**Kick-off: outdoor sample carrier**

Our carbon fibre plants send samples from production to the laboratory all day, and technicians lose hours carrying them. We want an outdoor robot that drives the route by itself with the samples shut away from the weather. We will build ten a year for our own sites.

**Load.** Up to 40 kg. Pieces range from short offcuts to 1.25 m long, in packs up to 100 mm wide and 150 mm high. Whatever closes the load space must stay open in a gust while both hands hold samples.

**Route.** 400 m in under ten minutes on the level. Ramps of 10% meet the level without rounding; it must start, stop and hold on them fully loaded. Joints in the paving stand up to 5 mm.

**Size.** At most 650 mm wide and 850 mm high when closed. It must turn round inside a clear 1.8 m circle. At most 90 kg empty, for our lifting table.

**Energy.** Seven hours on a charge. The existing dock gives 20 A to a 24 V class battery. Its sprung pins, 25 mm to each side of the middle, sit 172 and 202 mm above the ground and stand 20 mm proud. The dock head is 250 mm tall, and its pins are 600 mm out from the wall.

**Surroundings.** Rain, 0 to 35 °C, and carbon dust, which conducts electricity.

**People.** It shares paths with pedestrians. It must stop within 0.5 m from full speed, to IEC 60204-1 stop category 1, and anyone on either side must be able to stop it.

**Service.** Our own technicians must be able to take the power electronics to a bench without cutting or unsoldering a wire.

**Money.** EUR 20,000 per robot in parts and shop work, and no more than EUR 3,000 of tooling for the whole series.

The designer's answer:

**What the ramps and the long samples ask for**

With 40 kg on board the robot may weigh 130 kg; I aim for 120. Starting up 10% at 0.5 m/s² then takes 120 × (0.98 + 0.5) = 178 N at the ground, and about 10 N more for rolling drag. The sharp foot of a ramp matters as much, because it lifts the ends of the vehicle and leaves the middle hanging. A 1.25 m sample also sets the length of the load space, whatever carries it.

**Turning 1.5 m of box in a 1.8 m circle**

A steered axle 1 m ahead of a fixed one, at 45° lock, runs its front wheel on a 2.8 m circle. That is out. Two driven wheels on one axle turn the robot about its own centre, and a 1500 mm box then sweeps about 1.53 m over its hinge screws.

The base could be as long as the box, which would be hard to tip. But with supports 1.3 m apart, the foot of a 10% ramp leaves a dip of 0.65 × 0.65 / 1.3 × 0.1 = 33 mm under the middle wheels. I choose a short round base, 590 mm across with flats 546 mm apart. Its caster wheels trail 208 mm ahead of the axle and 230 mm behind it, so the dip is 11 mm. The price is a box that overhangs at both ends.

**Keeping the drive wheels on the ground**

Rigidly mounted drive wheels would hang free in that dip. So the frame stands on two casters, and both drives hang between them on one trailing arm, pivoted 185 mm ahead of the axle. It swings 5° down and 3.5° up: 16 mm of dip and 11 mm of crest.

Two stainless springs, 3 mm wire and 33 mm across, press the arm down. At about 3.3 N/mm, squeezed from 100 to 61 mm, each gives 128 N. With the arm's own weight, the two wheels press on level ground with an estimated 480 N wherever the load lies. In the 11 mm dip about 350 N remains. Rubber pads end the swing both ways, and the lower ones keep the springs seated when a wheel hangs.

The arm is two 7.94 mm steel brackets, a 40 mm square tube and a flat spring bar, welded in a jig. The bush seats are reamed after welding so that they line up.

**Torque, and room for two motors**

On 160 mm wheels, 188 N needs 188 × 0.08 / 2 = 7.5 N m a wheel. A 200 W servo motor gives 0.64 × 30 × 0.9 = 17 N m through a 30:1 gearbox, and 100 rpm at the wheel is 0.84 m/s. Its 1.3 N m brake holds 39 N m at the wheel, against the 120 × 0.98 × 0.08 / 2 = 4.7 N m a wheel that holding the ramp takes.

Without current the brakes stay shut, and somebody pinned by the robot can't wait for a hand charger. So both brakes have a hand release. A spring-return knob low at the rear, outside the covers, pulls a sheathed wire to each. With two friction faces at a radius of 18 mm and a friction of 0.35, a brake's springs press with 1.3 / (2 × 0.018 × 0.35) = 103 N. Its 4:1 lever makes that 26 N a wire, so the knob takes 52 N, or an estimated 70 N with the drag of the sheaths; this is to be measured. The wires are set slack enough that the arm's swing never lifts a brake.

There are 324 mm between the brackets. Two motors with brakes and encoders, end to end, take 294 mm and leave 15 mm for each gearbox. Right-angle gearboxes let the motors stand upright instead. I buy a wheel gearbox whose output shaft runs in taper rollers rated at 3000 N, against about 275 N a wheel when starting up the ramp, so the hub sits straight on it with a key and an end screw. The polyurethane tread is cured onto a grooved aluminium hub.

**A frame of plate and posts**

Casters, arm and battery all meet at a 7.94 mm steel floor plate, thick enough to tap. Four square posts carry a 3 mm deck. Laser-cut and sawn steel, welded and powder coated, needs jigs but no dies. The battery, the heaviest bought unit at 12.5 kg, sits low and forward.

**The load space**

The trough, 126 mm wide at its floor and 220 mm at its crease, is folded from 1.9 mm aluminium. Walls and lid take about 1.3 m² of sheet: 6.6 kg in aluminium, 19 kg in steel. Steel would push an 80 kg robot past 90 kg. The trough is two halves welded along the floor, since a single piece would strike the press brake's ram.

Faceted fairings carry the box's slope down to the round base. They are bumped on the brake, because a pressing die would spend the tooling money.

Short samples must not slide to an end. Two lift-out dividers drop into guides 185, 370 or 555 mm from the middle. Used in the innermost places that fit, they keep the load's centre within 185 mm; a 1.25 m sample can lie at most 741 - 625 = 116 mm off the middle.

The lid turns on two corner pivots and opens to 100°. A slotted stay at each end stops it, and one of them drops a notch over its pin to hold it in wind. Foam and sponge seals, 6 mm high in a 4 mm gap, and a rubber strip close the rim; eight holes drain the floor.

**Covers without moulds**

One mould of this size would exceed the tooling budget. The base covers are sintered nylon, 4 mm thick, printed in six sections, then pegged, bonded and painted. In each joint between left and right, one peg has a round hole and the others have slots, so differences between prints don't jam it.

**Sensing, stopping and dust**

A 270° safety scanner hangs under the deck behind a slot, levelled by three screws. A depth camera looks forward from a gasketed pod. Stop buttons on both sides, lid switch, contact edge and scanner feed a safety relay. The drive ramps to rest in 0.8 s; after 1 s the relay removes torque and applies the brakes. The contact edge skips the ramp and does both at once.

Conducting dust rules out fans and vents. Servo drive, relay, contactor and board sit in a sealed aluminium case, cooled through its plate. Thirteen leads plug in from below. With covers off, plugs out and four screws undone, the case slides out between the rear posts. The motor leads hang in loops that take up the arm's swing.

The dock's pins meet two nickel-plated brass bars at the front. The box passes 223 mm above the dock head, and its nose ends 465 mm ahead of the bars, which leaves 135 mm to the wall.

**Order of assembly**

Frame and arm are welded and coated first. The arm, with gearboxes and wheels, is lifted in from below and pinned with its springs slack, then jacked up for the droop strap. Motors go in from above, then casters, brake pull, battery and the closed, tested case. Deck with scanner, box, lid and covers follow.

**Check against the brief**

- Payload and samples: met for 40 kg centred within 185 mm of the middle; 1.43 m is clear between the stays, about 117 mm between the guides and 250 mm under the lid.
- 400 m: met, 8 minutes at 0.84 m/s.
- 10% ramps: torque met; at the present caster spacing the dip is met, 11 mm of 16, but the crest isn't shown, since tolerances of welds, casters and tyres can use up its 0.4 mm to spare. Travel has to be worked out with them for the wider spacing. Starting needs an estimated grip of 0.36; wet starts and stops are to be tested. It keeps to 0.25 m/s there.
- 5 mm joints: to be tested; climbing from rest needs an estimated grip of 0.5.
- Size: met, 552 mm wide over the screw heads, about 750 mm high over the handle, 1.53 m circle.
- Mass: met at an estimated 80 kg with the present base; to be weighed. Each 100 mm more of floor and deck adds 0.1 × 0.52 × 0.011 × 7850 = 4.5 kg, so the longer base must be checked against the 90 kg.
- Seven hours: not shown. 25.6 × 50 × 0.9 / 150 = 7.7 h with a tenth kept back, but the average draw of 150 W is assumed; it has to be summed over the route and measured before the battery is settled.
- Dock: pin positions met, by bars 64 mm wide at 172 and 202 mm; wall clearance met; a full charge at 20 A takes 50 / 20 = 2.5 h; docking accuracy to be tested.
- Stopping: 0.84 × 0.8 / 2 = 0.34 m of ramp and 0.08 m for an assumed 0.1 s of reaction make 0.42 m; to be tested. The stop sequence follows category 1, but misses it for the contact edge and a drive fault, which cut torque at once. Before the relay is set up, the buyer must say whether category 0 will do for these two: a failed drive can't ramp, and after a touch a ramp would push on against the person. There is a button on each side.
- Pedestrians: open. The scanner is blind to the rear, where the tail swings out to 0.76 m in a turn and the robot backs away from the dock. The box's nose, 456 mm ahead of the contact edge, has no edge of its own. Sensing must be added at both ends before the robot shares a path; the model has none there yet.
- Tipping: missed. 85 N on the empty robot's nose or 40 kg laid at one end lifts a caster, and 40 kg at the front end or the contact edge's sudden stop can tip the robot; the caster spacing is to be worked out, as set out below.
- Rain, dust and heat: to be tested. The board may reach 60 °C on a 35 °C day.
- Lid in wind: held by the locking stay; gusts to be tested.
- Bench service: met; thirteen plugs and four screws free the case, 276 mm wide between posts 285 mm apart.
- Cost: not costed. Laser-cut sheet, printed covers and bought drives serve both aims; the wheel's tread still needs a small mould. Parts and shop work have to be added up against the EUR 20,000, and jigs and mould against the EUR 3,000, before release.

The short base has its price. Empty, the robot leans under 105 × 438 / 542 = 85 N on its nose. On the level, 40 kg centred more than about 320 mm forward or 455 mm aft lifts a caster. The empty robot's 790 N act 23 mm ahead of the axle, so beyond 208 + 790 × 185 / 392 = 581 mm forward the same load tips it onto its nose. Stopping downhill with the load forward leaves the rear caster an estimated 15 N. People will lean on the box, so before the robot goes to the workshop its casters must be set further apart, until neither that, nor 40 kg laid at one end, nor the contact edge's sudden stop, downhill or at full speed on the level, can tip the robot. The spacing has to be worked out; it lengthens the base, adds mass and asks more travel of the arm. At a sharp foot beyond about 8° the drive wheels run out of travel, and at a sharp crest the arm meets its upper pads just past 10%, so steeper ramps need rounding at both ends. On a ramp the brake pull lets a standing robot roll, so it must be held first; the brakes close again when the knob is let go. The model doesn't have the wider caster spacing yet: it still shows the short base with its present spacing and arm travel.

design.py (build123d, millimetres) builds the pieces and their assembly, and ends with product, the parts list, where each made piece names the folder of its shop programs. Its other words: bodies: what moves as one, the first standing still; joins: how the copies of a body hold; joints: a tree, each at 0 in the pose drawn; stops: copies that meet at the end of a range; loops: pins that close a linkage; couples: gears, screws, belts and cables; rolls: how it runs on the floor; springs: their two ends; cables: drawn only; order: each copy with the way it comes from, and how far; show: about six seconds of the product at work; along: threaded on before the wire is fixed; carries: the load of its use; yearly: how many are made in a year; spec: the ratings, loads, sizes and flows of such a product; drives: what moves each axis; tools: tool points with their payload. Part 1 of 4:

FILE: design.py
"""Outdoor autonomous sample carrier: a round differential-drive base under a long lidded box. The front is -x."""
import functools
import math

from build123d import *


# Stock sheet
T15, T19, T30, T48, T64, T79 = 1.52, 1.9, 3.04, 4.76, 6.35, 7.94
SIDES = (-1, 1)  # left (-y) and right (+y)
TAP_DRILL = {3: 2.5, 4: 3.3, 5: 4.2, 6: 5.0, 8: 6.8, 16: 14.5}
CLEAR = {3: 3.4, 4: 4.5, 5: 5.5, 6: 6.6, 8: 9.0}
GLUE, BUTT = 0.2, 0.05  # bond line round a piece that is let in; half that of a butt joint

# Base covers
BASE_R, BASE_HALF, WALL = 295, 273, 4  # a circle with a flat over each wheel
SKIRT_Z, SKIRT_TUCK, SKIRT_X, NOTCH_Z, NOTCH_X = 62, 7, 190, 103, 216
GROOVE_Z, GROOVE_W, GROOVE_DEPTH = 132, 14, 5
SHOULDER_Z, COVER_TOP, SHOULDER_IN = 446, 468, 8
SEAM_X, SEAM_GAP = 97, 0.8
COVER_SCREW_X, COVER_SCREW_Z, COVER_SEAT_Y = 107, (152, 410), 256
SLOT_Z, SLOT_MOUTH, SLOT_THROAT = 333, 43, 30  # mouth and throat: half heights
SLOT_FLARE, SLOT_END_X, SLOT_SLANT, LINER = 24, 35, 48, 3
LIGHT_Z, LIGHT_W, LIGHT_ANGLES, LENS_T, LED_W, LED_T = 231, 15, (22, 58), 3, 10, 3
LIGHT_SUNK, LIGHT_RIM = 2, 2  # each lens lies in a shallow recess
LENS_R = BASE_R - LIGHT_SUNK
LED_BED = LENS_R - LENS_T - GLUE - LED_T - 2
EDGE_D, EDGE_ANGLE, EDGE_LEAD_ANGLE = 12, 64, 55  # the contact edge runs this far to each side of the front
POD_Z, POD_W, POD_H, POD_SEAT_X, POD_SEAT_T, POD_LENGTH, POD_WALL, POD_GASKET_T = 404, 160, 44, -283, 12, 43, 3, 2
POD_BACK, POD_STOP_D = 1.3, 10  # two bosses stop the pod with its foam gasket squeezed by a third
POD_SCREW_Y, CAMERA_SCREW_Y, CAMERA_BOSS, CAMERA = 69, 22.5, 8, (25, 90, 25)
CAMERA_BOSS_D, CAMERA_PLUG_D, GASKET_GRIP = 12, 10, 1  # the gasket's holes are this much smaller than the camera's bosses and plug
WINDOW_W, WINDOW_H, WINDOW_T = 98, 26, 2
RIB_Z, RIB_H, RIB_DEPTH = (272, 390, 452), 8, 8
FOOT_X, FOOT_Y = 251, 100  # cover feet on the floor plate
HATCH_W, HATCH_Z, HATCH_RIM = 76, (188, 262), 6  # opening for the isolator
CHARGE_WINDOW = (72, 56)  # in the middle of the front
BOND_X, BOND_T, PEG_D, PEG_L, PEG_PLAY = (281, 293), 6, 8, 5, 0.3  # flanges and pegs that line up the left and right sections
PEG_SLOT = 2  # the lowest peg of a joint sits in a round hole, the others in slots this much longer than wide
LOWER_BONDS, UPPER_BONDS, REAR_BONDS = [(105, 122), (226, 248)], [(428, 450)], [(148, 186), (262, 450)]  # heights of the flanges
LOWER_PEGS, UPPER_PEGS, REAR_PEGS = [(-287, 113), (-287, 237)], [(-277, 387), (-287, 439)], [(287, 165), (287, 330), (287, 430)]  # (x, z)
LAP_W, LAP_H = 11, 12  # the lower section laps behind the upper one
LEAD_R, LEAD_Y, LEAD_Z = 278, 256, {"lower": 255, "upper": 415, "rear": 300}  # the covers' own leads lie in clips
CLIP_ANGLES, FLAT_CLIP_X = {"lower": (195, 220), "upper": (205, 240), "rear": (326, 345)}, 40
SPLITTER, FRONT_SPLITTER_AT, REAR_SPLITTER_ANGLE, REAR_SPLITTER_R = (60, 40, 18), (45, 240), 50, 286  # one in each cover
FRONT_LAY, REAR_LAY, REAR_TILT = -12, 35, 33  # the covers lie slantwise in the printer's room

# Box
DECK_TOP = 470
BOX_Z = DECK_TOP + T30
BOX_END, BOX_FLOOR_Y, CREASE_Y, CREASE_Z, STRIP_ANGLE = 744, 63, 110, 687, 37  # strip: degrees from upright
NEAR_STRIP, FAR_STRIP, SEAL_NOTCH, SEAL_X = 49, 18, 8, 714
FAIRING_R, FAIRING_FACETS, FAIRING_APEX_X, FAIRING_APEX_RISE = 292, 6, 228, 18
LID_END, LID_TOP, LID_NEAR_Y, LID_GAP, LID_SKIRT, LID_EAR_Z = 750, 732, -84, 4, 62, 673
PIVOT_Y, PIVOT_Z, LID_OPEN = -95, 689, 100
FITTING_S = 20  # handle and latches, down the lid's far slope
HANDLE_TUBE_D, HANDLE_TUBE_WALL, HANDLE_RISE, HANDLE_GRIP, HANDLE_TIP, HANDLE_W, HANDLE_SCREW_X, HANDLE_SOCKET = 14, 1.5, 35, 68, 126, 20, 99, 12
LATCH_X, LATCH_D = 450, 19
STOP_Z, STOP_HOLE, STOP_DISC_D, STOP_HEAD_D = 579, 22.3, 90, 40  # IEC 60947-5-1 panel hole
BUTTON_D, BUTTONS, SOUNDER, KEY_SWITCH = 19, [(-112, 0), (-75, 0)], (75, 0), (112, 0)  # reset, send, sounder and the brakes' release key, under the handle
CONTROLS = [*BUTTONS, SOUNDER, KEY_SWITCH]
BOX_SCREWS = [(x, s * 40) for x in (-125, -25, 95, 180) for s in SIDES]
SOCKETS, SOCKET_D, SOCKET_PITCH = [(112, s * 185) for s in SIDES], 18, 22  # the box's two plugs
HAND_HOLE, HAND_HOLE_Y, DECK_HAND_HOLE, DECK_HAND_HOLE_AT = (150, 115), 172, (100, 80), (15, 185)  # up to the stop buttons' nuts
STAY_LID, STAY_BOX, STAY_SPACER, STAY_W = (40, 714), (22, 662), 13, 22  # (y, z) of its pins
STAY_PIN_D, STAY_PIN_HEAD, KEYHOLE_BACK, KEYHOLE_EYE = 22, 3, 20, 34  # head and shoulder lap the locking notch by 3 all round
STAY_NOTCH = [(-1, 0), (-3, -9), (5, -9), (0, 0)]  # where the pin's centre can lie in the locking notch, from the slot's end
SLEEVE_D, SLEEVE_L, SLEEVE_HEAD_D, SLEEVE_HEAD, LINK_HOLE = 10, 6, 18, 3, 10.4
HINGE_WASHER = (18, 6.4, 1.6)  # DIN 9021 M6: it spreads the sleeve's 5 kN over 195 mm2 of the end plate
SWITCH_X, SWITCH_S, SWITCH, SWITCH_GAP = 140, 7.5, (36, 26, 13), 4  # the lid switch closes at 8 from its magnet
SWITCH_SCREWS, SWITCH_LUG = [(s * 11, 0) for s in SIDES], (14, 19)  # the lug's edges from its screws
GROMMET_X, GROMMET_DOWN, GROMMET_D = 95, 36, 8
EDGE_STRIP_W, EDGE_STRIP_S, RUBBER = 24, 57, 3
MAT, MAT_T = (1420, 116), 5
DRAINS, DRAIN_D = [(a * x, b * 40) for x in (460, 725) for a in SIDES for b in SIDES], 6  # in the box's floor, clear of the base
SEAL_W, SEAL_H, SEAL_WALL, SEAL_S = 10, 6, 1.5, 10  # sponge seals in the lid; the latches squeeze them by a third
END_SEAL_X, END_SEAL_T = 737, 8  # over each end plate's edge
DIVIDER_PITCH, DIVIDER_PLACES = 185, 3  # the dividers go into the innermost guides that the samples fit between, so no load's centre lies more than one pitch off the middle
DIVIDER_SHOULDER, DIVIDER_TOP, DIVIDER_HALF, DIVIDER_GRIP = 585, 660, 68, (80, 26)
GUIDE, GUIDE_WALL, GUIDE_L, GUIDE_DOWN = 10, 2, 90, 140  # channels that the dividers drop into

# Drives: y is the distance out from the centre plane
WHEEL_D, WHEEL_W, RIM_D, RIM_BORE, HUB_RECESS, TRACK = 160, 50, 120, 106, 13, 420
RIM_GROOVE, RIM_GROOVE_IN, TYRE_EDGE = (6, 1.5), 12, 4  # two grooves key the tread to the rim
AXLE_Z, GEAR_RATIO = WHEEL_D / 2, 30
FLANGE, PILOT_D, PILOT, FLANGE_PCD, MOTOR_SHAFT_D, MOTOR_SHAFT_L = 60, 50, 3, 70, 14, 30  # 60 mm servo flange, on motor and gearbox
GEAR_FACE, GEAR_NOSE, MOTOR_Y, MOTOR_Z = 162, 26, 65, 150
STATOR_L, BRAKE_L, ENCODER_L, MOTOR_FLANGE_T = 90, 35, 22, 8
SHAFT_D, SHAFT_COLLAR_D = 20, 25  # the gearbox's own output shaft carries the wheel
HUB_Y, KEY_W, KEY_L, KEY_SEAT, KEY_TOP = 192, 6, 22, 3.5, 12.8  # DIN 6885 A 6 x 6 x 22
GEAR_KEY_W, GEAR_KEY_L, GEAR_KEY_TOP = 5, 22, 9.3  # DIN 6885 keyway for a 14 shaft
CAP_D, CAP_T, END_THREAD = 36, 4, 19
HUB_HOLE_D, HUB_HOLE_PCD = 20, 72
BRACKET_FACE = GEAR_FACE + T79
WHEEL_Y = (TRACK - WHEEL_W) / 2
HUB_END = WHEEL_Y + WHEEL_W - HUB_RECESS
SHAFT_END = HUB_END - 1  # the cap clamps the hub against the shaft's collar
KEY_Y = (HUB_Y + SHAFT_END) / 2

# Casters and the drive arm
# The frame stands on its two casters. Both drives hang between them on one trailing arm, which two springs press on the ground with the same force wherever the load lies.
# Front caster, drive wheels and rear caster carry 205, 480 and 105 N empty, and 410, 480 and 290 N with 40 kg in the middle. The dividers keep its centre within 185; on the level a caster lifts only beyond 320 forward or 455 aft.
# With 40 kg anywhere in that span, both casters stay down on 10%: holding takes a grip of 0.27, starting up at 0.5 m/s2 or stopping down at 0.3 m/s2 takes 0.36. From rest it climbs a 5 mm lip at a grip of 0.5.
# On grades it keeps to 0.25 m/s. A load left outside the dividers leans the frame on the springs, and 40 kg centred more than 580 forward tips it onto its nose; the computer doesn't start while the inertial sensor reads more than 0.5 degrees at a station.
CASTER_X, CASTER_H, CASTER_D, CASTER_W, CASTER_TRAIL = (-238, 200), 128, 100, 32, 30
CASTER_PLATE, CASTER_HOLES = (85, 100, 4), [(a * 30, b * 40) for a in SIDES for b in SIDES]  # 100 x 85 caster plate, holes at 80 x 60
ARM_PIVOT, ARM_BUMP, ARM_DROOP = (-185, 60), 3.5, 5  # degrees up and down: a crest of 11 mm, a dip of 16
ARM_TUBE, ARM_TUBE_WALL, ARM_TUBE_AT, ARM_TUBE_VENT = 40, 3, (-105, 90), 4
BRACKET_HALF, BRACKET_LAND = 32, 7
SPRING_X, SPRING_Y, SPRING_BAR, SPRING_BAR_TOP = 65, 120, (40, 8), 61
SPRING_D, SPRING_WIRE, SPRING_COILS, SPRING_FREE = 33, 3, 8, 100  # 3.3 N/mm and 128 N each as fitted
SEAT_D, SEAT_T, SEAT_SPIGOT, SEAT_PIN, SEAT_HOLE = 36, 3, (26, 6), (10, 7), 10.3
DROOP_STRAP, DROOP_STRAP_EAR, DROOP_SCREW_Y = (76, 60), 24, 18  # inside length and width
PIN_D, PIN_PLAY, PIN_GROOVE_D, CLIP_T = 12, 0.05, 10, 1.2  # DIN 6799 10
BUSH_D, BUSH_PRESS, BUSH_L, BUSH_FLANGE_D, BUSH_FLANGE = 16, 0.05, 8, 22, 3
BUSH_BORE = PIN_D + BUSH_PRESS + 0.05  # it closes as it is pressed in
LUG_Y, LUG_R, LUG_W = (GEAR_FACE - 2 - T79, BRACKET_FACE + BUSH_FLANGE + 0.5), 14, 44  # a lug on each side of each bracket
PAD, BUMP_PAD_AT, DROOP_PAD_Y = (20, 14, 10), (70, GEAR_FACE + T79 / 2), 15

# Chassis
FLOOR_Z, FLOOR_R, FLOOR_HALF, DECK_R, DECK_HALF = CASTER_H, 283, 262, 281, 258
FLOOR_TOP, DECK_Z = FLOOR_Z + T79, DECK_TOP - T30
MOTOR_WELL, WHEEL_WELL = (FLANGE + 26, 2 * MOTOR_Y + FLANGE + 8), (WHEEL_D - 8, 100)
MOTOR_WELL_X = 4  # the motors lean aft as the hanging arm sinks into its droop pads
POST, POST_WALL, POST_X, POST_Y, CAP_L, CAP_SCREW = 25, 2.5, (-55, 193), (100, 155), 70, 25  # the electronics case slides out between the rear pair
POSTS = [(x, s * y) for x, y in zip(POST_X, POST_Y) for s in SIDES]
DECK_SCREWS = [(x, y + s * CAP_SCREW) for x, y in POSTS for s in SIDES]
SHELF_X, SHELF_Y, SHELF_W = (POST_X[0] - POST / 2, 232), sum(POST_Y) / 2, POST_Y[1] - POST_Y[0] - POST
SHELF_TOP, SHELF_T, TAB_W = 298, 8, 20
GUARD, GUARD_Y = (160, 74, 42), 215
WELD_NUT = {5: (10, 4, 7), 8: (14, 6.5, 10.5)}  # DIN 929: flats, height, pilot hole
TIE_H = 54  # cable ties on pillars, as (x, y, heading of the cable)
FLOOR_TIES = [(58, s * 40, 90) for s in SIDES]
DECK_TIES = [(-100, s * 105, 90) for s in SIDES]
PANEL_X, PANEL_W, PANEL_Z = 267, 100, (FLOOR_TOP, 272)
ISOLATOR_Z, ISOLATOR_D, ISOLATOR_SCREWS = sum(HATCH_Z) / 2, 44, [(a * 23, b * 23) for a in SIDES for b in SIDES]
RELEASE_AT, RELEASE_KNOB_D, RELEASE_HOLE, RELEASE_L, RELEASE_SIDE = (32, 162), 27, 30, 34, 14  # (y, z) of the pull that lifts both brakes by hand; its wires leave the brakes this far beside their plugs
# The robot docks nose first, toward its scanner and contact edge. The dock's sprung pins meet two level bars, 25 to either side of their middle.
CHARGE_X, CHARGE_Z, CONTACT, CONTACT_SCREWS = -279, (172, 202), (64, 18, 14), [(s * 24, 0) for s in SIDES]
CONTACT_THREAD, CONTACT_DRILL = 9.5, 11  # blind from behind
CHARGE_BLOCK, CHARGE_FOOT, CHARGE_FOOT_X, CHARGE_SCREW_Y, CONTACT_SEAT = (20, 80, 218), (30, 128, 12), -261, 54, 8
LUG_T, LUG_REACH, LUG_BARREL, SPRING_WASHER_T, PLAIN_WASHER_T = 1, 10, 14, 1.2, 1
BATTERY_X, BATTERY, TRAY_LIP, STRAP_X, STRAP_W, STRAP_SCREW_Y = -154, (165, 280, 140), 22, -128, 40, 162
BATTERY_Z = FLOOR_TOP + T19 + RUBBER
BATTERY_POLES, CHARGE_PORT = {"plus": (126, 255), "minus": (126, 215), "data": (-126, 215)}, (24, (80, 108))  # (y, z) on its back; depth and y of the port on its front
SCANNER_X, SCANNER_BODY, SCANNER_HEAD_D, SCANNER_TOP, SCANNER_HEAD_H = -205, (80, 80, 50), 70, 420, 58
SCANNER_SCREWS, LEVELLERS = [(a * 25, b * 25) for a in SIDES for b in SIDES], [(-33, -58), (-33, 58), (58, 0)]
COMPUTER_AT, COMPUTER_TURN, COMPUTER_SCREWS = (130, -140), -90, [(a * 63, b * 38) for a in SIDES for b in SIDES]  # it lies across the robot, behind the motor well
COMPUTER_PORTS = {name: (-45 + 18 * k, -32) for k, name in enumerate(("battery", "imu", "router", "scanner", "camera", "case"))}
ROUTER_AT, ROUTER_SCREWS, ROUTER_PORTS = (118, 182), [(0, s * 32) for s in SIDES], [(s * 12, -10) for s in SIDES]
FUSE_AT, FUSE_SCREWS, FUSE_POLE = (0, 156), [(s * 38, 0) for s in SIDES], 18
IMU_AT, IMU_SCREWS = (0, -150), [(s * 22, 0) for s in SIDES]

# Electronics case
# Every lead plugs in from below. With the covers off, the plugs out and four screws undone, it slides out to the rear and is opened on the bench.
CASE_X, CASE, CASE_EAR, HOOD_H, HOOD_FLANGE, MOUNT_D, MOUNT_H, GASKET_GAP = 92, (236, 276), 20, 132, 18, 20, 15, 2
CASE_Z = SHELF_TOP + MOUNT_H
CASE_TOP = CASE_Z + T48
MOUNTS = [(CASE_X + a * (CASE[0] + CASE_EAR) / 2, b * SHELF_Y) for a in SIDES for b in SIDES]
HOOD_SCREWS = [(CASE_X + a * (CASE[0] / 2 - 7), y) for a in SIDES for y in (-80, 0, 80)] + [(CASE_X + x, b * (CASE[1] / 2 - 7)) for b in SIDES for x in (-75, 0, 75)]
PORT_X, PORT_PITCH = 144, 32
PORT_ROWS = (("computer", "left motor", "left encoder", "minus", "right encoder", "right motor", "router"), ("left box", "plus", "fuse", "rear cover", "front cover", "scanner", "right box"))
PORTS = {name: (PORT_X + i * PORT_PITCH, (k - 3) * PORT_PITCH) for i, row in enumerate(PORT_ROWS) for k, name in enumerate(row)}
POWER_PORTS, MOTOR_PORTS = [PORTS["plus"], PORTS["minus"]], [PORTS["left motor"], PORTS["right motor"]]
SIGNAL_PORTS = [p for p in PORTS.values() if p not in [*POWER_PORTS, *MOTOR_PORTS, PORTS["fuse"]]]
SERVO_AT, SERVO, SERVO_SCREWS = (42, -42), (94, 150, 31), [(a * 36, b * 70) for a in SIDES for b in SIDES]
SERVO_PORTS = {name: (-8, -54 + 18 * k) for k, name in enumerate(("plus", "left motor", "left encoder", "minus", "right encoder", "right motor", "bus"))} | {
    name: (-30, -9 + 18 * k) for k, name in enumerate(("resistor", "brakes", "quick stop", "torque off"))}
CONTACTOR_AT, CONTACTOR_SCREWS = (111, -88), [(0, s * 24) for s in SIDES]
CONTACTOR_PORTS = {"out": (-10, -10), "in": (10, -10), "coil": (-10, 10), "mirror": (10, 10)}
RESISTOR_AT, RESISTOR_SCREWS = (111, -18), [(0, s * 32) for s in SIDES]
RAIL_AT, RAIL_L, RELAY_W, RAIL_SCREWS = (108, 72), 44, 35, [(s * 16, 0) for s in SIDES]
RELAY_PORTS = {"left box": (7, 39), "right box": (0, 39), "scanner": (7, 31), "board": (-7, 35), "torque off": (-7, -31), "coil": (-7, -39), "mirror": (0, -39), "brakes": (14, -39), "quick stop": (7, -31)}
BOARD_AT, BOARD, BOARD_T, BOARD_RISE = (38, 77), (84, 78), 1.6, 45
CONVERTER, CONVERTER_SCREWS, CONVERTER_PLUG = (58, 60, 16), [(a * 22, b * 34) for a in SIDES for b in SIDES], (8, 6)  # on the case plate, under the board
CONVERTER_PORTS = {"plus": (14, -20), "minus": (-16, -20), "out": (-1, -20)}
BOARD_HOLES = [(a * (BOARD[0] / 2 - 5), b * (BOARD[1] / 2 - 5)) for a in SIDES for b in SIDES]
BOARD_PORTS = {"supply": (-22, -30), "computer": (-5, -30), "router": (12, -30), "covers": (29, -13), "safety": (29, 9), "box": (16, 32), "servo": (-22, 30)}


def moved(origin, places, turn=0):
    cos, sin = math.cos(math.radians(turn)), math.sin(math.radians(turn))
    return [(origin[0] + x * cos - y * sin, origin[1] + x * sin + y * cos) for x, y in places]


FLANGE_HOLES = [(a * FLANGE_PCD / math.sqrt(8), b * FLANGE_PCD / math.sqrt(8)) for a in SIDES for b in SIDES]
UNIT_SCREWS = moved(COMPUTER_AT, COMPUTER_SCREWS, COMPUTER_TURN) + moved(ROUTER_AT, ROUTER_SCREWS) + moved(FUSE_AT, FUSE_SCREWS) + moved(IMU_AT, IMU_SCREWS)
CASE_SCREWS = moved(SERVO_AT, SERVO_SCREWS) + moved(CONTACTOR_AT, CONTACTOR_SCREWS) + moved(RESISTOR_AT, RESISTOR_SCREWS) + moved(BOARD_AT, CONVERTER_SCREWS)
BLOCK_SCREWS = [(CHARGE_FOOT_X, s * CHARGE_SCREW_Y) for s in SIDES]
STRAP_SCREWS = [(STRAP_X, s * STRAP_SCREW_Y) for s in SIDES]
DROOP_SCREWS = [(ARM_TUBE_AT[0] + a * (DROOP_STRAP[0] / 2 + DROOP_STRAP_EAR - 9), b * DROOP_SCREW_Y) for a in SIDES for b in SIDES]
SPRINGS = [(SPRING_X, s * SPRING_Y) for s in SIDES]
LEVELLING = moved((SCANNER_X, 0), LEVELLERS)
FEET = [(a * FOOT_X, b * FOOT_Y) for a in SIDES for b in SIDES]
SOCKET_SCREWS = [(x + a * SOCKET_PITCH / 2, y + b * SOCKET_PITCH / 2) for x, y in SOCKETS for a in SIDES for b in SIDES]
ON_BASE = (Align.CENTER, Align.CENTER, Align.MIN)


def polar(r, degrees):
    return r * math.cos(math.radians(degrees)), r * math.sin(math.radians(degrees))


def on_strip(s, out=0):
    """(y, z) on the plane of the box's upper strip: s up the slope from the crease, and out from its face."""
    cos, sin = polar(1, STRIP_ANGLE)
    return CREASE_Y - s * sin + out * cos, CREASE_Z + s * cos + out * sin


def strip_plane(side, s, out=0, x=0):
    """A work plane on that slope, its z pointing out of the box and its y up the slope."""
    (y, z), (cos, sin) = on_strip(s, out), polar(1, STRIP_ANGLE)
    return Plane((x, side * y, z), x_dir=(-side, 0, 0), z_dir=(0, side * cos, sin))


def up_strip(z, out=0):
    """How far up that slope the height z lies."""
    cos, sin = polar(1, STRIP_ANGLE)
    return (z - CREASE_Z - out * sin) / cos


def folded(flats, t, r):
    """Sheet metal of thickness t behind flat faces, whose corners run anticlockwise seen from outside. Each edge that two faces share is a bend of inside radius r."""
    flats = [[Vector(p) for p in flat] for flat in flats]
    normals = [sum((a.cross(b) for a, b in zip(f, f[1:] + f[:1])), Vector()).normalized() for f in flats]
    corners, bends = [list(f) for f in flats], []
    sides = [(i, k, f[k], f[(k + 1) % len(f)]) for i, f in enumerate(flats) for k in range(len(f))]
    for i, k, a, b in sides:
        for j, _, c, d in sides:
            if i != j and (a - d).length + (b - c).length < 1e-6:
                along = (b - a).normalized()
                angle = math.atan2(normals[i].cross(normals[j]).dot(along), normals[i].dot(normals[j]))
                radius = r + t if angle > 0 else -r
                setback = normals[i].cross(along) * radius * math.tan(angle / 2)
                corners[i][k], corners[i][(k + 1) % len(flats[i])] = a + setback, b + setback
                if i < j:
                    bends.append((a + setback, b + setback, normals[i], radius, angle))
    with BuildPart() as sheet:
        for outline, normal in zip(corners, normals):
            extrude(Face(Wire.make_polygon(outline)), amount=t, dir=-normal)
        for a, b, normal, radius, angle in bends:
            section = Face(Wire.make_polygon([a, b, b - normal * t, a - normal * t]))
            revolve(section, Axis(a - normal * radius, (b - a) * angle), math.degrees(abs(angle)))
    return sheet.part


def bent_section(points, t, r):
    """The section of a strip that is folded along the points; its thickness lies to their left."""
    points = [Vector(p) for p in points]
    ways = [(b - a).normalized() for a, b in zip(points, points[1:])]
    lefts = [Vector(-w.Y, w.X) for w in ways]
    mitres = [lefts[0], *((a + b) / (1 + a.dot(b)) for a, b in zip(lefts, lefts[1:])), lefts[-1]]
    others = [p + m * t for p, m in zip(points, mitres)]
    with BuildSketch() as section:
        add(Face(Wire.make_polygon(points + others[::-1])))
        for p, q, a, b in zip(points[1:], others[1:], ways, ways[1:]):
            inner, outer = (q, p) if a.cross(b).Z > 0 else (p, q)
            fillet(section.vertices().sort_by_distance(inner)[0], r)
            fillet(section.vertices().sort_by_distance(outer)[0], r + t)
    return section.sketch


def base_outline(r, half):
    with BuildSketch() as outline:
        Circle(r)
        Rectangle(2 * r, 2 * half, mode=Mode.INTERSECT)
    return outline.sketch


def block(x, y, z, mode=Mode.ADD):
    """A box between two values on each axis."""
    with Locations((min(x), min(y), min(z))):
        Box(abs(x[1] - x[0]), abs(y[1] - y[0]), abs(z[1] - z[0]), align=Align.MIN, mode=mode)


def rod(d, start, end, mode=Mode.ADD):
    """A cylinder between two points."""
    way = Vector(end) - Vector(start)
    with Locations(Plane(start, z_dir=way)):
        Cylinder(d / 2, way.length, align=ON_BASE, mode=mode)


def stack(*steps, at=(0, 0), mode=Mode.ADD):
    """Cylinders along z, each as (diameter, from, to)."""
    for d, low, high in steps:
        rod(d, (*at, low), (*at, high), mode)


def holes(d, places, plane=Plane.XY, depth=None):
    """Holes at the places of a work plane: right through the piece, or only to this depth on either side of the plane."""
    with Locations(*[plane.location * Pos(*p) for p in places]):
        Cylinder(d / 2, 2 * (depth or LID_END), mode=Mode.SUBTRACT)


def half_section(points):
    """A profile (radius, z), to be revolved about z."""
    return Plane.XZ * Face(Wire.make_polygon(points))


def facing(origin, way, x_dir=None):
    """The place of a piece whose own z points that way."""
    return Plane(origin, x_dir=x_dir, z_dir=way).location


# ---------------------------------------------------------------- Base covers: printed in sections, bonded, filled and painted
@functools.cache
def skin(inset=0):
    """The base's outer body, or the room that lies inset inside it."""
    r, half, over = BASE_R - inset, BASE_HALF - inset, 1 if inset else 0
    low, high = GROOVE_Z - GROOVE_W / 2 - inset, GROOVE_Z + GROOVE_W / 2 + inset
    bottom, top = SKIRT_Z - over, COVER_TOP + over
    with BuildPart() as body:
        with BuildSketch(Plane.XZ):
            with BuildLine():
                Polyline((r - SKIRT_TUCK, bottom), (0, bottom), (0, top), (r - SHOULDER_IN, top))
                TangentArc((r, SHOULDER_Z), (r - SHOULDER_IN, top), tangent=(0, 1))
                Line((r, SHOULDER_Z), (r, high))
                ThreePointArc((r, high), (r - GROOVE_DEPTH, GROOVE_Z), (r, low))
                TangentArc((r, low), (r - SKIRT_TUCK, bottom), tangent=(0, -1))
            make_face()
        revolve(axis=Axis.Z)
        with BuildSketch(Plane.YZ):
            with BuildLine():
                Polyline((-half, SHOULDER_Z), (-half, bottom - 1), (half, bottom - 1), (half, SHOULDER_Z))
                for s in SIDES:
                    TangentArc((s * half, SHOULDER_Z), (s * (half - SHOULDER_IN), top), tangent=(0, 1))
                Line((SHOULDER_IN - half, top), (half - SHOULDER_IN, top))
            make_face()
        extrude(amount=BASE_R + 1, both=True, mode=Mode.INTERSECT)
    return body.part


@functools.cache
def slot_room(grow=0):
    """The left half of the scanner's slot: a flared mouth, and a throat whose back wall slants in toward the scanner."""
    past, far = 4, 2 * BASE_R
    throat, depth = SLOT_THROAT + grow, BASE_HALF - SLOT_FLARE
    mouth = throat + (SLOT_MOUTH - SLOT_THROAT) * (SLOT_FLARE + past) / SLOT_FLARE
    with BuildPart() as room:
        for y, high in ((BASE_HALF + past, mouth), (depth, throat)):
            with BuildSketch(Plane.XZ.offset(y)):
                with Locations((SLOT_END_X - far / 2, SLOT_Z)):
                    SlotCenterToCenter(far, 2 * high)
        loft(ruled=True)
        extrude(room.faces().sort_by(Axis.Y)[-1], amount=BASE_HALF / polar(1, SLOT_SLANT)[0], dir=(*polar(1, 90 + SLOT_SLANT), 0))
        flare = [(BASE_R - SLOT_FLARE, SLOT_Z - throat), (BASE_R + past, SLOT_Z - mouth), (BASE_R + past, SLOT_Z + mouth), (BASE_R - SLOT_FLARE, SLOT_Z + throat)]
        revolve(Rot(0, 0, 175) * half_section(flare), Axis.Z, 85)
    return room.part


def arc_slot(r0, r1, width, angles):
    """A slot with round ends that follows the base's circle at the height of the lights."""
    low, high = LIGHT_Z - width / 2, LIGHT_Z + width / 2
    ring = half_section([(r0, low), (r1, low), (r1, high), (r0, high)])
    with BuildPart() as slot:
        revolve(Rot(0, 0, angles[0]) * ring, Axis.Z, angles[1] - angles[0])
        for angle in angles:
            rod(width, (*polar(r0 - 1, angle), LIGHT_Z), (*polar(r1 + 1, angle), LIGHT_Z))
        for r, mode in ((r1, Mode.INTERSECT), (r0, Mode.SUBTRACT)):
            with Locations((0, 0, LIGHT_Z)):
                Cylinder(r, 2 * width, rotation=(0, 0, angles[0] + 180), mode=mode)
    return slot.part


def light_channel(angles):
    """Behind the wall: a housing with a seat for the lens, a bed for the LED strip and a hole for its bare lead."""
    add(arc_slot(LED_BED - 3, BASE_R - 1, LIGHT_W + 7, angles))
    add(arc_slot(LENS_R, BASE_R + 1, LIGHT_W + 2 * LIGHT_RIM, angles), mode=Mode.SUBTRACT)
    add(arc_slot(LENS_R - LENS_T - GLUE, BASE_R + 1, LIGHT_W + 2 * GLUE, angles), mode=Mode.SUBTRACT)
    add(arc_slot(LED_BED, BASE_R + 1, LED_W + 1, angles), mode=Mode.SUBTRACT)
    lead = max(angles, key=lambda a: abs(polar(1, a)[1]))
    rod(6, (*polar(LED_BED - 5, lead), LIGHT_Z), (*polar(LED_BED + 1, lead), LIGHT_Z), Mode.SUBTRACT)


def bond_flanges(end, heights):
    """On the joint between the left and the right section."""
    for z in heights:
        block([end * x for x in BOND_X], (-BOND_T, -BUTT), z)


@functools.cache
def lead_clip():
    """The lead runs along y through the origin and is pushed in from above; the wall lies toward +x."""
    with BuildPart() as clip:
        block((-6, BASE_R - WALL / 2 - LEAD_R), (-4, 4), (-6, 5))
        holes(5.5, [(0, 0)], Plane.XZ)
        block((-1.7, 1.7), (-4, 4), (0, 5), Mode.SUBTRACT)
    return clip.part


def lead_clips(section):
    for angle in CLIP_ANGLES[section]:
        add(Rot(0, 0, angle) * Pos(LEAD_R, 0, LEAD_Z[section]) * lead_clip())


@functools.cache
def shell_half():
    """The left half of the covers' wall, with its ribs, and the skirt cut up at the front and the rear."""
    with BuildPart() as shell:
        add(skin())
        add(skin(WALL), mode=Mode.SUBTRACT)
        for s in SIDES:
            with BuildSketch(Plane.XZ) as notch:
                corners = [(SKIRT_X - 40, SKIRT_Z - 5), (SKIRT_X - 3, SKIRT_Z - 5), (NOTCH_X, NOTCH_Z), (BASE_R + 5, NOTCH_Z), (BASE_R + 5, 0), (SKIRT_X - 40, 0)]
                add(Face(Wire.make_polygon([(s * x, z) for x, z in corners])))
                fillet(notch.vertices().sort_by_distance((s * NOTCH_X, NOTCH_Z))[0], 15)
            extrude(amount=BASE_R, both=True, mode=Mode.SUBTRACT)
        for z in RIB_Z:
            with BuildSketch(Plane.XY.offset(z)):
                add(base_outline(BASE_R - WALL / 2, BASE_HALF - WALL / 2))
                add(base_outline(BASE_R - WALL - RIB_DEPTH, BASE_HALF - WALL - RIB_DEPTH), mode=Mode.SUBTRACT)
            extrude(amount=RIB_H / 2, both=True)
        block((-BASE_R - 1, BASE_R + 1), (-BASE_R, -BUTT), (0, DECK_TOP), Mode.INTERSECT)
    return shell.part


def cover_foot(side):
    """A pad that stands on the floor plate, with a hole for a threaded insert."""
    x, top = side * FOOT_X, FLOOR_TOP + 16
    with BuildPart() as foot:
        block((x - side * 8, side * BASE_R), (-FOOT_Y - 8, -FOOT_Y + 8), (FLOOR_TOP, top))
        add(skin(WALL / 2), mode=Mode.INTERSECT)
        rod(6, (x, -FOOT_Y, FLOOR_TOP), (x, -FOOT_Y, top - 4), Mode.SUBTRACT)
    return foot.part


def cover_tongue(z):
    """The front cover's tab under the rear cover's edge."""
    with BuildPart() as tongue:
        block((SEAM_X - 11, COVER_SCREW_X + 10), (-BASE_HALF, -COVER_SEAT_Y), (z - 8, z + 10))
        with Locations((0, 0, z)):
            Cylinder(BASE_R - WALL - 0.3, 30, mode=Mode.INTERSECT)
        block((SEAM_X - SEAM_GAP, BASE_R), (-BASE_R, WALL - BASE_HALF), (z - 20, z + 20), Mode.SUBTRACT)
        holes(7.5, [(COVER_SCREW_X, z)], Plane.XZ)
    return tongue.part


@functools.cache
def lower_cover():
    with BuildPart() as cover:
        add(shell_half())
        block((-BASE_R, SEAM_X - SEAM_GAP), (-BASE_R, 0), (0, SLOT_Z - BUTT), Mode.INTERSECT)  # split for the printer
        add(slot_room(LINER + GLUE), mode=Mode.SUBTRACT)
        light_channel([180 + a for a in LIGHT_ANGLES])
        add(cover_tongue(COVER_SCREW_Z[0]))
        add(cover_foot(-1))
        bond_flanges(-1, LOWER_BONDS)
        lead_clips("lower")
        lap = (SEAM_X - SEAM_GAP - LAP_W, SEAM_X - SEAM_GAP)
        block(lap, (WALL / 2 - BASE_HALF, 2 * WALL - BASE_HALF), (SLOT_Z - LAP_H, SLOT_Z - BUTT))
        block(lap, (WALL + GLUE - BASE_HALF, 2 * WALL - BASE_HALF), (SLOT_Z - BUTT, SLOT_Z + LAP_H))
        with BuildSketch(Plane.YZ.offset(CHARGE_X)):
            with Locations((0, sum(CHARGE_Z) / 2)):
                RectangleRounded(*CHARGE_WINDOW, 6)
        extrude(amount=-BASE_R - CHARGE_X - 1, mode=Mode.SUBTRACT)
        rod(5, *[(*polar(r, 180 + EDGE_LEAD_ANGLE), GROOVE_Z) for r in (BASE_R - 14, BASE_R + 1)], Mode.SUBTRACT)  # the contact edge's lead
    return cover.part


def pod_pad(seat):
    """The thickening behind the wall that the pod's flat seat is sunk into."""
    with BuildPart() as pad:
        with BuildSketch(seat):
            SlotOverall(POD_W + 2 * WALL, POD_H + 2 * WALL)
        extrude(amount=POD_SEAT_T, both=True)
        add(skin(WALL / 4), mode=Mode.INTERSECT)
    return pad.part


@functools.cache
def upper_cover():
    pad = Plane.YZ.offset(POD_SEAT_X).shift_origin((POD_SEAT_X, 0, POD_Z))
    with BuildPart() as cover:
        add(shell_half())
        block((-BASE_R, SEAM_X - SEAM_GAP), (-BASE_R, 0), (SLOT_Z + BUTT, DECK_TOP), Mode.INTERSECT)
        add(pod_pad(pad))
        with BuildSketch(pad):
            SlotOverall(POD_W + 1, POD_H + 1)
        extrude(amount=-POD_LENGTH, mode=Mode.SUBTRACT)
        with BuildSketch(pad):
            with Locations((-CAMERA_SCREW_Y, 0)):
                Circle(CAMERA_BOSS_D / 2)
        extrude(amount=-CAMERA_BOSS)
        holes(CLEAR[3], [(-CAMERA_SCREW_Y, 0)], pad, 30)
        holes(CLEAR[4], [(-POD_SCREW_Y, 0)], pad, 30)
        holes(16, [(0, 0)], pad, 30)  # the camera's plug
        block((-BASE_R - 20, 0), (-BUTT, BASE_R), (SLOT_Z, DECK_TOP), Mode.SUBTRACT)
        add(slot_room(LINER + GLUE), mode=Mode.SUBTRACT)
        add(cover_tongue(COVER_SCREW_Z[1]))
        bond_flanges(-1, UPPER_BONDS)
        lead_clips("upper")
        add(Pos(FLAT_CLIP_X, -LEAD_Y, LEAD_Z["upper"]) * Rot(0, 0, -90) * lead_clip())
    return cover.part


@functools.cache
def rear_cover():
    with BuildPart() as cover:
        add(shell_half())
        block((SEAM_X, BASE_R), (-BASE_R, 0), (0, DECK_TOP), Mode.INTERSECT)
        light_channel([360 - a for a in reversed(LIGHT_ANGLES)])
        add(cover_foot(1))
        holes(CLEAR[6], [(COVER_SCREW_X, z) for z in COVER_SCREW_Z], Plane.XZ)  # wide for M5, so that the seam can be set
        bond_flanges(1, REAR_BONDS)
        lead_clips("rear")
        hatch = Plane((PANEL_X + 1, 0, sum(HATCH_Z) / 2), x_dir=(0, 1, 0), z_dir=(1, 0, 0))
        with BuildSketch(hatch):
            RectangleRounded(HATCH_W + 2 * HATCH_RIM, HATCH_Z[1] - HATCH_Z[0] + 2 * HATCH_RIM, 12 + HATCH_RIM)
        extrude(amount=BASE_R - WALL + 0.5 - hatch.origin.X)
        with BuildSketch(hatch):
            RectangleRounded(HATCH_W, HATCH_Z[1] - HATCH_Z[0], 12)
        extrude(amount=40, mode=Mode.SUBTRACT)
        block((0, BASE_R), (-BUTT, BASE_R), (0, DECK_TOP), Mode.SUBTRACT)
    return cover.part


def make_left_liner():
    with BuildPart() as liner:
        add(slot_room(LINER))
        add(slot_room(), mode=Mode.SUBTRACT)
        with BuildSketch(Plane.XY.offset(SLOT_Z)):
            add(base_outline(BASE_R, BASE_HALF))
        extrude(amount=2 * SLOT_MOUTH, both=True, mode=Mode.INTERSECT)
        block((-BASE_R, BASE_R), (-BUTT, BASE_R), (0, DECK_TOP), Mode.SUBTRACT)
        with BuildSketch(Plane.XY.offset(SLOT_Z - SLOT_THROAT + 3)):  # the scanner comes in from behind
            with Locations((SCANNER_X + 50, 0)):
                SlotCenterToCenter(100, SCANNER_HEAD_D + 6)
        extrude(amount=3 * SLOT_THROAT, mode=Mode.SUBTRACT)
    return liner.part


def front_lay(side):
    return Rot(0, 0, -side * FRONT_LAY)


def rear_lay(side):
    return Rot(0, REAR_TILT, 0) * Rot(0, 0, -side * REAR_LAY)


def laid(left, side, lay=lambda side: Location(), pegs=()):
    """A left piece with its pegs, or its mirror image with a hole for the first and slots that point to it for the others, as it lies in the printer."""
    with BuildPart() as section:
        add(left)
        for x, z in pegs:
            if side < 0:
                rod(PEG_D, (x, -BUTT, z), (x, PEG_L - 1, z))
                with Locations(Plane((x, PEG_L - 1, z), z_dir=(0, 1, 0))):
                    Cone(PEG_D / 2, PEG_D / 2 - 0.6, 1, align=ON_BASE)
            elif (x, z) == pegs[0]:
                rod(PEG_D + PEG_PLAY, (x, 0, z), (x, -BOND_T, z), Mode.SUBTRACT)
            else:
                with BuildSketch(Plane.XZ):
                    with Locations((x, z)):
                        SlotCenterToCenter(PEG_SLOT, PEG_D + PEG_PLAY, rotation=math.degrees(math.atan2(z - pegs[0][1], x - pegs[0][0])))
                extrude(amount=BOND_T, mode=Mode.SUBTRACT)
    with BuildPart() as piece:
        add(lay(-1) * section.part)
        if side > 0:
            mirror(about=Plane.XZ, mode=Mode.REPLACE)
    return piece.part


def make_left_lower_cover():
    return laid(lower_cover(), -1, front_lay, LOWER_PEGS)


def make_right_lower_cover():
    return laid(lower_cover(), 1, front_lay, LOWER_PEGS)


def make_left_upper_cover():
    return laid(upper_cover(), -1, front_lay, UPPER_PEGS)


def make_right_upper_cover():
    return laid(upper_cover(), 1, front_lay, UPPER_PEGS)


def make_left_rear_cover():
    return laid(rear_cover(), -1, rear_lay, REAR_PEGS)


def release_rim():
    """A collar from the cover to the service panel, round the brake pull; drawn on the left like the cover."""
    y, z = -RELEASE_AT[0], RELEASE_AT[1]
    with BuildPart() as rim:
        rod(RELEASE_HOLE + 6, (PANEL_X + 1, y, z), (BASE_R, y, z))
        add(skin(WALL / 2), mode=Mode.INTERSECT)
    return rim.part


def make_right_rear_cover():
    with BuildPart() as cover:
        add(rear_cover())
        with Locations(Rot(0, 0, -REAR_SPLITTER_ANGLE) * Pos(REAR_SPLITTER_R, 0, LEAD_Z["rear"])):  # a flat seat for the splitter box
            Box(BASE_R - WALL - REAR_SPLITTER_R + 0.5, *SPLITTER[:2], align=(Align.MIN, Align.CENTER, Align.CENTER))
        add(release_rim())
        rod(RELEASE_HOLE, *[(x, -RELEASE_AT[0], RELEASE_AT[1]) for x in (PANEL_X, BASE_R + 1)], Mode.SUBTRACT)
    return laid(cover.part, 1, rear_lay, REAR_PEGS)


def make_right_liner():
    return laid(make_left_liner(), 1)


def make_light_lens():
    half = (LIGHT_ANGLES[1] - LIGHT_ANGLES[0]) / 2
    with BuildPart() as lens:
        add(arc_slot(LENS_R - LENS_T, LENS_R, LIGHT_W, (-half, half)))
    return lens.part


def make_led_strip():
    half = (LIGHT_ANGLES[1] - LIGHT_ANGLES[0]) / 2
    with BuildPart() as strip:
        add(arc_slot(LED_BED, LED_BED + LED_T, LED_W, (-half, half)))
    return strip.part


def make_contact_edge():
    centre = BASE_R - GROOVE_DEPTH + EDGE_D / 2
    with BuildPart() as edge:
        with BuildSketch(Plane.XZ.rotated((0, 0, 180 - EDGE_ANGLE))):
            with Locations((centre, GROOVE_Z)):
                Circle(EDGE_D / 2)
        revolve(axis=Axis.Z, revolution_arc=2 * EDGE_ANGLE)
        fillet([e for f in edge.faces().filter_by(GeomType.PLANE) for e in f.edges()], 3)
    return edge.part


def make_pod():
    """The rim of its open back lies on z = 0."""
    with BuildPart() as pod:
        with BuildSketch():
            SlotOverall(POD_W, POD_H)
        extrude(amount=POD_LENGTH)
        fillet(pod.faces().sort_by(Axis.Z)[-1].edges(), 8)
        with BuildSketch():
            SlotOverall(POD_W - 2 * POD_WALL, POD_H - 2 * POD_WALL)
            with Locations(*[(s * (POD_SCREW_Y + 6), 0) for s in SIDES]):
                SlotCenterToCenter(12, 12, mode=Mode.SUBTRACT)
        extrude(amount=POD_LENGTH - 5, mode=Mode.SUBTRACT)
        with BuildSketch(Plane.XY.offset(POD_LENGTH)):
            SlotOverall(WINDOW_W + 2 * GLUE, WINDOW_H + 2 * GLUE)
        extrude(amount=-WINDOW_T, mode=Mode.SUBTRACT)
        with BuildSketch(Plane.XY.offset(POD_LENGTH)):
            SlotOverall(WINDOW_W - 8, WINDOW_H - 8)
        extrude(amount=-6, mode=Mode.SUBTRACT)
        for s in SIDES:
            stack((POD_STOP_D, -POD_BACK, 0), at=(s * POD_SCREW_Y, 0))
        holes(5, [(s * POD_SCREW_Y, 0) for s in SIDES], depth=12)
    return pod.part


def make_pod_gasket():
    """It seals the pod's rim, and grips the camera's bosses and plug to keep carbon dust out from behind."""
    with BuildPart() as gasket:
        with BuildSketch():
            SlotOverall(POD_W, POD_H)
        extrude(amount=POD_GASKET_T)
        holes(POD_STOP_D + 0.4, [(s * POD_SCREW_Y, 0) for s in SIDES])
        holes(CAMERA_BOSS_D - GASKET_GRIP, [(s * CAMERA_SCREW_Y, 0) for s in SIDES])
        holes(CAMERA_PLUG_D - GASKET_GRIP, [(0, 0)])
    return gasket.part


def make_pod_window():
    with BuildPart() as window:
        with BuildSketch():
            SlotOverall(WINDOW_W, WINDOW_H)
        extrude(amount=WINDOW_T)
    return window.part


# ---------------------------------------------------------------- Box: folded aluminium, TIG welded, ground and powder coated
TROUGH_END = BOX_END - T30
WALL_WAY = Vector(0, CREASE_Y - BOX_FLOOR_Y, CREASE_Z - BOX_Z).normalized()
WALL_OUT = Vector(0, WALL_WAY.Z, -WALL_WAY.Y)
LID_FACE = LID_GAP + T19  # the lid's far slope stands this far off the strip's plane
LID_CORNER_S = up_strip(LID_TOP, LID_FACE)
LID_FAR_Y = on_strip(LID_CORNER_S, LID_FACE)[0]
FITTING_UP = LID_CORNER_S - FITTING_S
STAY_SEAT = TROUGH_END - STAY_SPACER
CAM_T, CAM_REACH, CAM_W, SPINDLE = T48, 23, 17, 8
CAM_DEPTH = LID_FACE + T19  # the cams bear behind the far wall's rim, and hold the lid down on its seals with about 45 N each
RAMP_START, RAMP_ANGLE, RAMP_WAY = 13, 27, 225  # a ramp on the cam's leading corner draws the lid in by up to 3


def lid_point(y, z, angle):
    """Where a point of the lid lies when the lid is open by that angle."""
    cos, sin = polar(1, angle)
    return PIVOT_Y + (y - PIVOT_Y) * cos - (z - PIVOT_Z) * sin, PIVOT_Z + (y - PIVOT_Y) * sin + (z - PIVOT_Z) * cos


STAY_SHUT, STAY_OPEN = math.dist(STAY_LID, STAY_BOX), math.dist(lid_point(*STAY_LID, LID_OPEN), STAY_BOX)
STAY_WAY = Vector(0, STAY_BOX[0] - STAY_LID[0], STAY_BOX[1] - STAY_LID[1]).normalized()


def wall_plane(x, down, inset=0):
    """A work plane on the trough's far wall, this far down from the crease, its z pointing into the box."""
    return Plane(Vector(x, CREASE_Y, CREASE_Z) - WALL_WAY * down - WALL_OUT * inset, x_dir=(1, 0, 0), z_dir=-WALL_OUT)


def trough_half(strip):
    """Half the floor, the wall and the upper strip. One piece would strike the brake's ram: two are welded along the floor."""
    return Plane.YZ * bent_section([(0, BOX_Z), (BOX_FLOOR_Y, BOX_Z), (CREASE_Y, CREASE_Z), on_strip(strip)], T19, T19)


def make_far_wall():
    with BuildPart() as wall:
        extrude(trough_half(FAR_STRIP), amount=TROUGH_END, both=True)
        holes(CLEAR[8], [p for p in BOX_SCREWS if p[1] > 0], Plane.XY.offset(BOX_Z), 5)
        holes(DRAIN_D, [p for p in DRAINS if p[1] > 0], Plane.XY.offset(BOX_Z), 5)
        holes(GROMMET_D, [(0, 0)], wall_plane(GROMMET_X, GROMMET_DOWN), 5)
    return wall.part

def make_near_wall():
    with BuildPart() as wall:
        extrude(trough_half(NEAR_STRIP), amount=TROUGH_END, both=True)
        mirror(about=Plane.XZ, mode=Mode.REPLACE)
        with BuildSketch(strip_plane(-1, NEAR_STRIP)):
            with BuildLine():
                Polyline((-SEAL_X, 0), (-SEAL_X, 5), (SEAL_X, 5), (SEAL_X, 0))
                Line((26 - SEAL_X, -SEAL_NOTCH), (SEAL_X - 26, -SEAL_NOTCH))
                for s in SIDES:
                    TangentArc((s * (SEAL_X - 26), -SEAL_NOTCH), (s * SEAL_X, 0), tangent=(s, 0))
            make_face()
        extrude(amount=T30, both=True, mode=Mode.SUBTRACT)
        holes(CLEAR[8], [p for p in BOX_SCREWS if p[1] < 0], Plane.XY.offset(BOX_Z), 5)
        holes(DRAIN_D, [p for p in DRAINS if p[1] < 0], Plane.XY.offset(BOX_Z), 5)
    return wall.part


def make_end_plate():
    near_y, top = on_strip(NEAR_STRIP)
    with BuildPart() as plate:
        with BuildSketch(Plane.YZ) as outline:
            Polygon((-BOX_FLOOR_Y, BOX_Z), (BOX_FLOOR_Y, BOX_Z), (CREASE_Y, CREASE_Z), (near_y, top), (-near_y, top), (-CREASE_Y, CREASE_Z), align=None)
            fillet(outline.vertices(), 2 * T19)
        extrude(amount=T30 / 2, both=True)
        holes(8.7, [(PIVOT_Y, PIVOT_Z)], Plane.YZ)  # for an M6 clinch nut
        holes(CLEAR[6], [STAY_BOX], Plane.YZ)
    return plate.part


def fairing_rim():
    """The corners of the fairing's lower edge, from its flat face round to the trough."""
    z = BOX_Z + 1
    first = math.degrees(math.asin(on_strip(up_strip(z))[0] / FAIRING_R))
    last = math.degrees(math.asin((BOX_FLOOR_Y + 2) / FAIRING_R))
    return [Vector(*polar(FAIRING_R, first + (last - first) * k / FAIRING_FACETS), z) for k in range(FAIRING_FACETS + 1)]


def make_fairing():
    """Drawn on the far side: a flat face between two fans of facets, which point at an apex behind the wall."""
    rim, apex = fairing_rim(), Vector(FAIRING_APEX_X, *on_strip(FAIRING_APEX_RISE))
    off_wall = lambda p: (p - Vector(0, CREASE_Y, CREASE_Z)).dot(WALL_OUT) - 1.1
    top = [apex + (p - apex) * (off_wall(apex) / (off_wall(apex) - off_wall(p))) for p in rim]
    fan = [[top[k], top[k + 1], rim[k + 1], rim[k]] for k in range(FAIRING_FACETS)]
    flip = lambda p: Vector(-p.X, p.Y, p.Z)
    with BuildPart() as fairing:
        add(folded([[flip(top[0]), top[0], rim[0], flip(rim[0])], *fan, *([flip(p) for p in facet[::-1]] for facet in fan)], T15, T15))
        holes(STOP_HOLE, [(0, 0)], strip_plane(1, up_strip(STOP_Z)), 5)
    return fairing.part


def make_far_fairing():
    with BuildPart() as fairing:
        add(make_fairing())
        holes(BUTTON_D + 0.3, CONTROLS, strip_plane(1, up_strip(STOP_Z)), 5)
    return fairing.part


def make_lid():
    skirt_y, skirt_z = on_strip(LID_CORNER_S - LID_SKIRT, LID_FACE)
    fold_x, fold_y = LID_END - 6, LID_FAR_Y - 4
    top = [(fold_x, LID_FAR_Y), (-fold_x, LID_FAR_Y), (-fold_x, fold_y), (-LID_END, fold_y), (-LID_END, LID_NEAR_Y), (LID_END, LID_NEAR_Y), (LID_END, fold_y), (fold_x, fold_y)]
    skirt = [(-fold_x, LID_FAR_Y, LID_TOP), (fold_x, LID_FAR_Y, LID_TOP), (fold_x, skirt_y, skirt_z), (-fold_x, skirt_y, skirt_z)]
    ear = [(fold_y, LID_TOP), (LID_NEAR_Y, LID_TOP), (-CREASE_Y - 4, PIVOT_Z), (-CREASE_Y + 2, LID_EAR_Z), (CREASE_Y, LID_EAR_Z), (skirt_y - 2, skirt_z)]
    with BuildPart() as lid:
        add(folded([[(x, y, LID_TOP) for x, y in top], skirt, [(LID_END, *p) for p in ear], [(-LID_END, *p) for p in ear[::-1]]], T19, T19))
        holes(LINK_HOLE, [(PIVOT_Y, PIVOT_Z)], Plane.YZ, LID_END + 1)
        slope = strip_plane(1, FITTING_UP, LID_FACE)
        holes(CLEAR[5], [(s * HANDLE_SCREW_X, 0) for s in SIDES], slope, 5)
        with BuildSketch(slope):  # double-D holes keep the latches from turning
            with Locations(*[(s * LATCH_X, 0) for s in SIDES]):
                Circle(LATCH_D / 2 + 0.15)
            Rectangle(LID_END * 2, LATCH_D - 2.7, mode=Mode.INTERSECT)
        extrude(amount=5, both=True, mode=Mode.SUBTRACT)
    return lid.part


def make_edge_strip():
    """The black weather strip behind the near wall's notch; its upper edge wipes the lid, and its ends butt on the end seals."""
    with BuildPart() as strip:
        with BuildSketch():
            Rectangle(2 * END_SEAL_X, EDGE_STRIP_W, align=(Align.CENTER, Align.MAX))
        extrude(amount=-RUBBER)
    return strip.part


def make_handle_end():
    """Its foot stands on z = 0; the tube comes from -x."""
    top = HANDLE_RISE + HANDLE_W / 2 - 1
    with BuildPart() as end:
        with BuildSketch(Plane.XZ):
            with BuildLine():
                TangentArc((HANDLE_GRIP, top), (HANDLE_TIP, 0), tangent=(1, 0))
                Line((HANDLE_TIP, 0), (HANDLE_GRIP + 20, 0))
                TangentArc((HANDLE_GRIP, 2 * HANDLE_RISE - top), (HANDLE_GRIP + 20, 0), tangent=(1, -0.1))
                Line((HANDLE_GRIP, 2 * HANDLE_RISE - top), (HANDLE_GRIP, top))
            make_face()
        extrude(amount=HANDLE_W / 2, both=True)
        fillet(end.edges().filter_by(GeomType.CIRCLE), 5)
        rod(HANDLE_TUBE_D + GLUE, (HANDLE_GRIP, 0, HANDLE_RISE), (HANDLE_GRIP + HANDLE_SOCKET, 0, HANDLE_RISE), Mode.SUBTRACT)
        holes(6, [(HANDLE_SCREW_X, 0)], depth=12)
    return end.part


def make_handle_tube():
    with BuildPart() as tube:
        with BuildSketch():
            Circle(HANDLE_TUBE_D / 2)
            Circle(HANDLE_TUBE_D / 2 - HANDLE_TUBE_WALL, mode=Mode.SUBTRACT)
        extrude(amount=HANDLE_GRIP + HANDLE_SOCKET - GLUE, both=True)
    return tube.part


def make_saddle():
    """The plate that closes the fairings from below and seats the box on the deck."""
    quarter = [(p.X, p.Y) for p in fairing_rim()]
    half = quarter + [(x, -y) for x, y in quarter[::-1]]
    with BuildPart() as saddle:
        with BuildSketch():
            Polygon(*(half + [(-x, -y) for x, y in half])[::-1], align=None)
            with Locations(*[(0, s * HAND_HOLE_Y) for s in SIDES]):
                RectangleRounded(*HAND_HOLE, 20, mode=Mode.SUBTRACT)
        extrude(amount=T30)
        holes(CLEAR[8], BOX_SCREWS)
        holes(16, DECK_SCREWS + LEVELLING)
        holes(SOCKET_D + 0.5, SOCKETS)
        holes(3, SOCKET_SCREWS)
    return saddle.part


def make_lid_lug():
    with BuildPart() as lug:
        with BuildSketch() as outline:
            with Locations((0, LID_TOP - T19 - STAY_LID[1])):
                Rectangle(30, 28, align=(Align.CENTER, Align.MAX))
            fillet(outline.vertices().group_by(Axis.Y)[0], 10)
        extrude(amount=T64)
        holes(6, [(0, 0)])
    return lug.part


def make_switch_lug():
    """Welded by its near edge to the wall and by its far edge to the lid, so that switch and magnet line up."""
    with BuildPart() as lug:
        with BuildSketch():
            with Locations((0, (SWITCH_LUG[1] - SWITCH_LUG[0]) / 2)):
                RectangleRounded(SWITCH[0], sum(SWITCH_LUG), 3)
        extrude(amount=-T48)
        holes(4, SWITCH_SCREWS)
    return lug.part


def stay_link(notch=()):
    """A slotted link; the end of its slot stops the open lid, and the pin goes in through a keyhole that it never reaches in use."""
    first, last = STAY_SHUT - KEYHOLE_BACK, STAY_OPEN - (LINK_HOLE - SLEEVE_D) / 2
    with BuildPart() as stay:
        for width, start, eye, mode in ((STAY_W, 0, KEYHOLE_EYE, Mode.ADD), (LINK_HOLE, first, STAY_PIN_D + 0.5, Mode.SUBTRACT)):
            with BuildSketch():
                if notch:
                    Polygon(*moved((last, 0), notch), align=None)
                    offset(amount=width / 2)
                with Locations(((start + last) / 2, 0)):
                    SlotCenterToCenter(last - start, width)
                with Locations((first, 0)):
                    Circle(eye / 2)
            extrude(amount=T30, mode=mode)
        holes(LINK_HOLE, [(0, 0)])
    return stay.part


def make_stay():
    return stay_link()


def make_locking_stay():
    """With the lid right open, its weight drops the undercut notch over the pin; one hand lifts it while the other lowers the lid."""
    return stay_link(STAY_NOTCH)


STAY_NECK = (STAY_SPACER + 2, STAY_SPACER + SLEEVE_L)


def make_stay_pin():
    with BuildPart() as pin:
        stack((STAY_PIN_D, 0, STAY_NECK[0]), (SLEEVE_D, *STAY_NECK), (STAY_PIN_D, STAY_NECK[1], STAY_NECK[1] + STAY_PIN_HEAD))
        chamfer(pin.edges().group_by(Axis.Z)[-1], 0.5)
        holes(6, [(0, 0)])
    return pin.part


def make_pivot_sleeve():
    """The screw clamps it; the lid's ear or a stay turns on its shank."""
    with BuildPart() as sleeve:
        Cylinder(SLEEVE_D / 2, SLEEVE_L, align=ON_BASE)
        with Locations((0, 0, SLEEVE_L)):
            Cylinder(SLEEVE_HEAD_D / 2, SLEEVE_HEAD, align=ON_BASE)
        chamfer(sleeve.edges().group_by(Axis.Z)[-1], 0.5)
        chamfer(sleeve.edges().group_by(Axis.Z)[0], 0.3)
        holes(CLEAR[6], [(0, 0)])
    return sleeve.part


def make_latch_cam():
    with BuildPart() as cam:
        with BuildSketch():
            with Locations((0, (CAM_W / 2 - CAM_REACH) / 2)):
                RectangleRounded(CAM_W, CAM_REACH + CAM_W / 2, 6)
            Rectangle(SPINDLE + 0.2, SPINDLE + 0.2, mode=Mode.SUBTRACT)
        extrude(amount=-CAM_T)
        ramp = Plane(Rot(0, 0, RAMP_WAY) * Pos(RAMP_START, 0, 0) * Rot(0, RAMP_ANGLE, 0))
        split(bisect_by=ramp, keep=Keep.BOTTOM)
    return cam.part
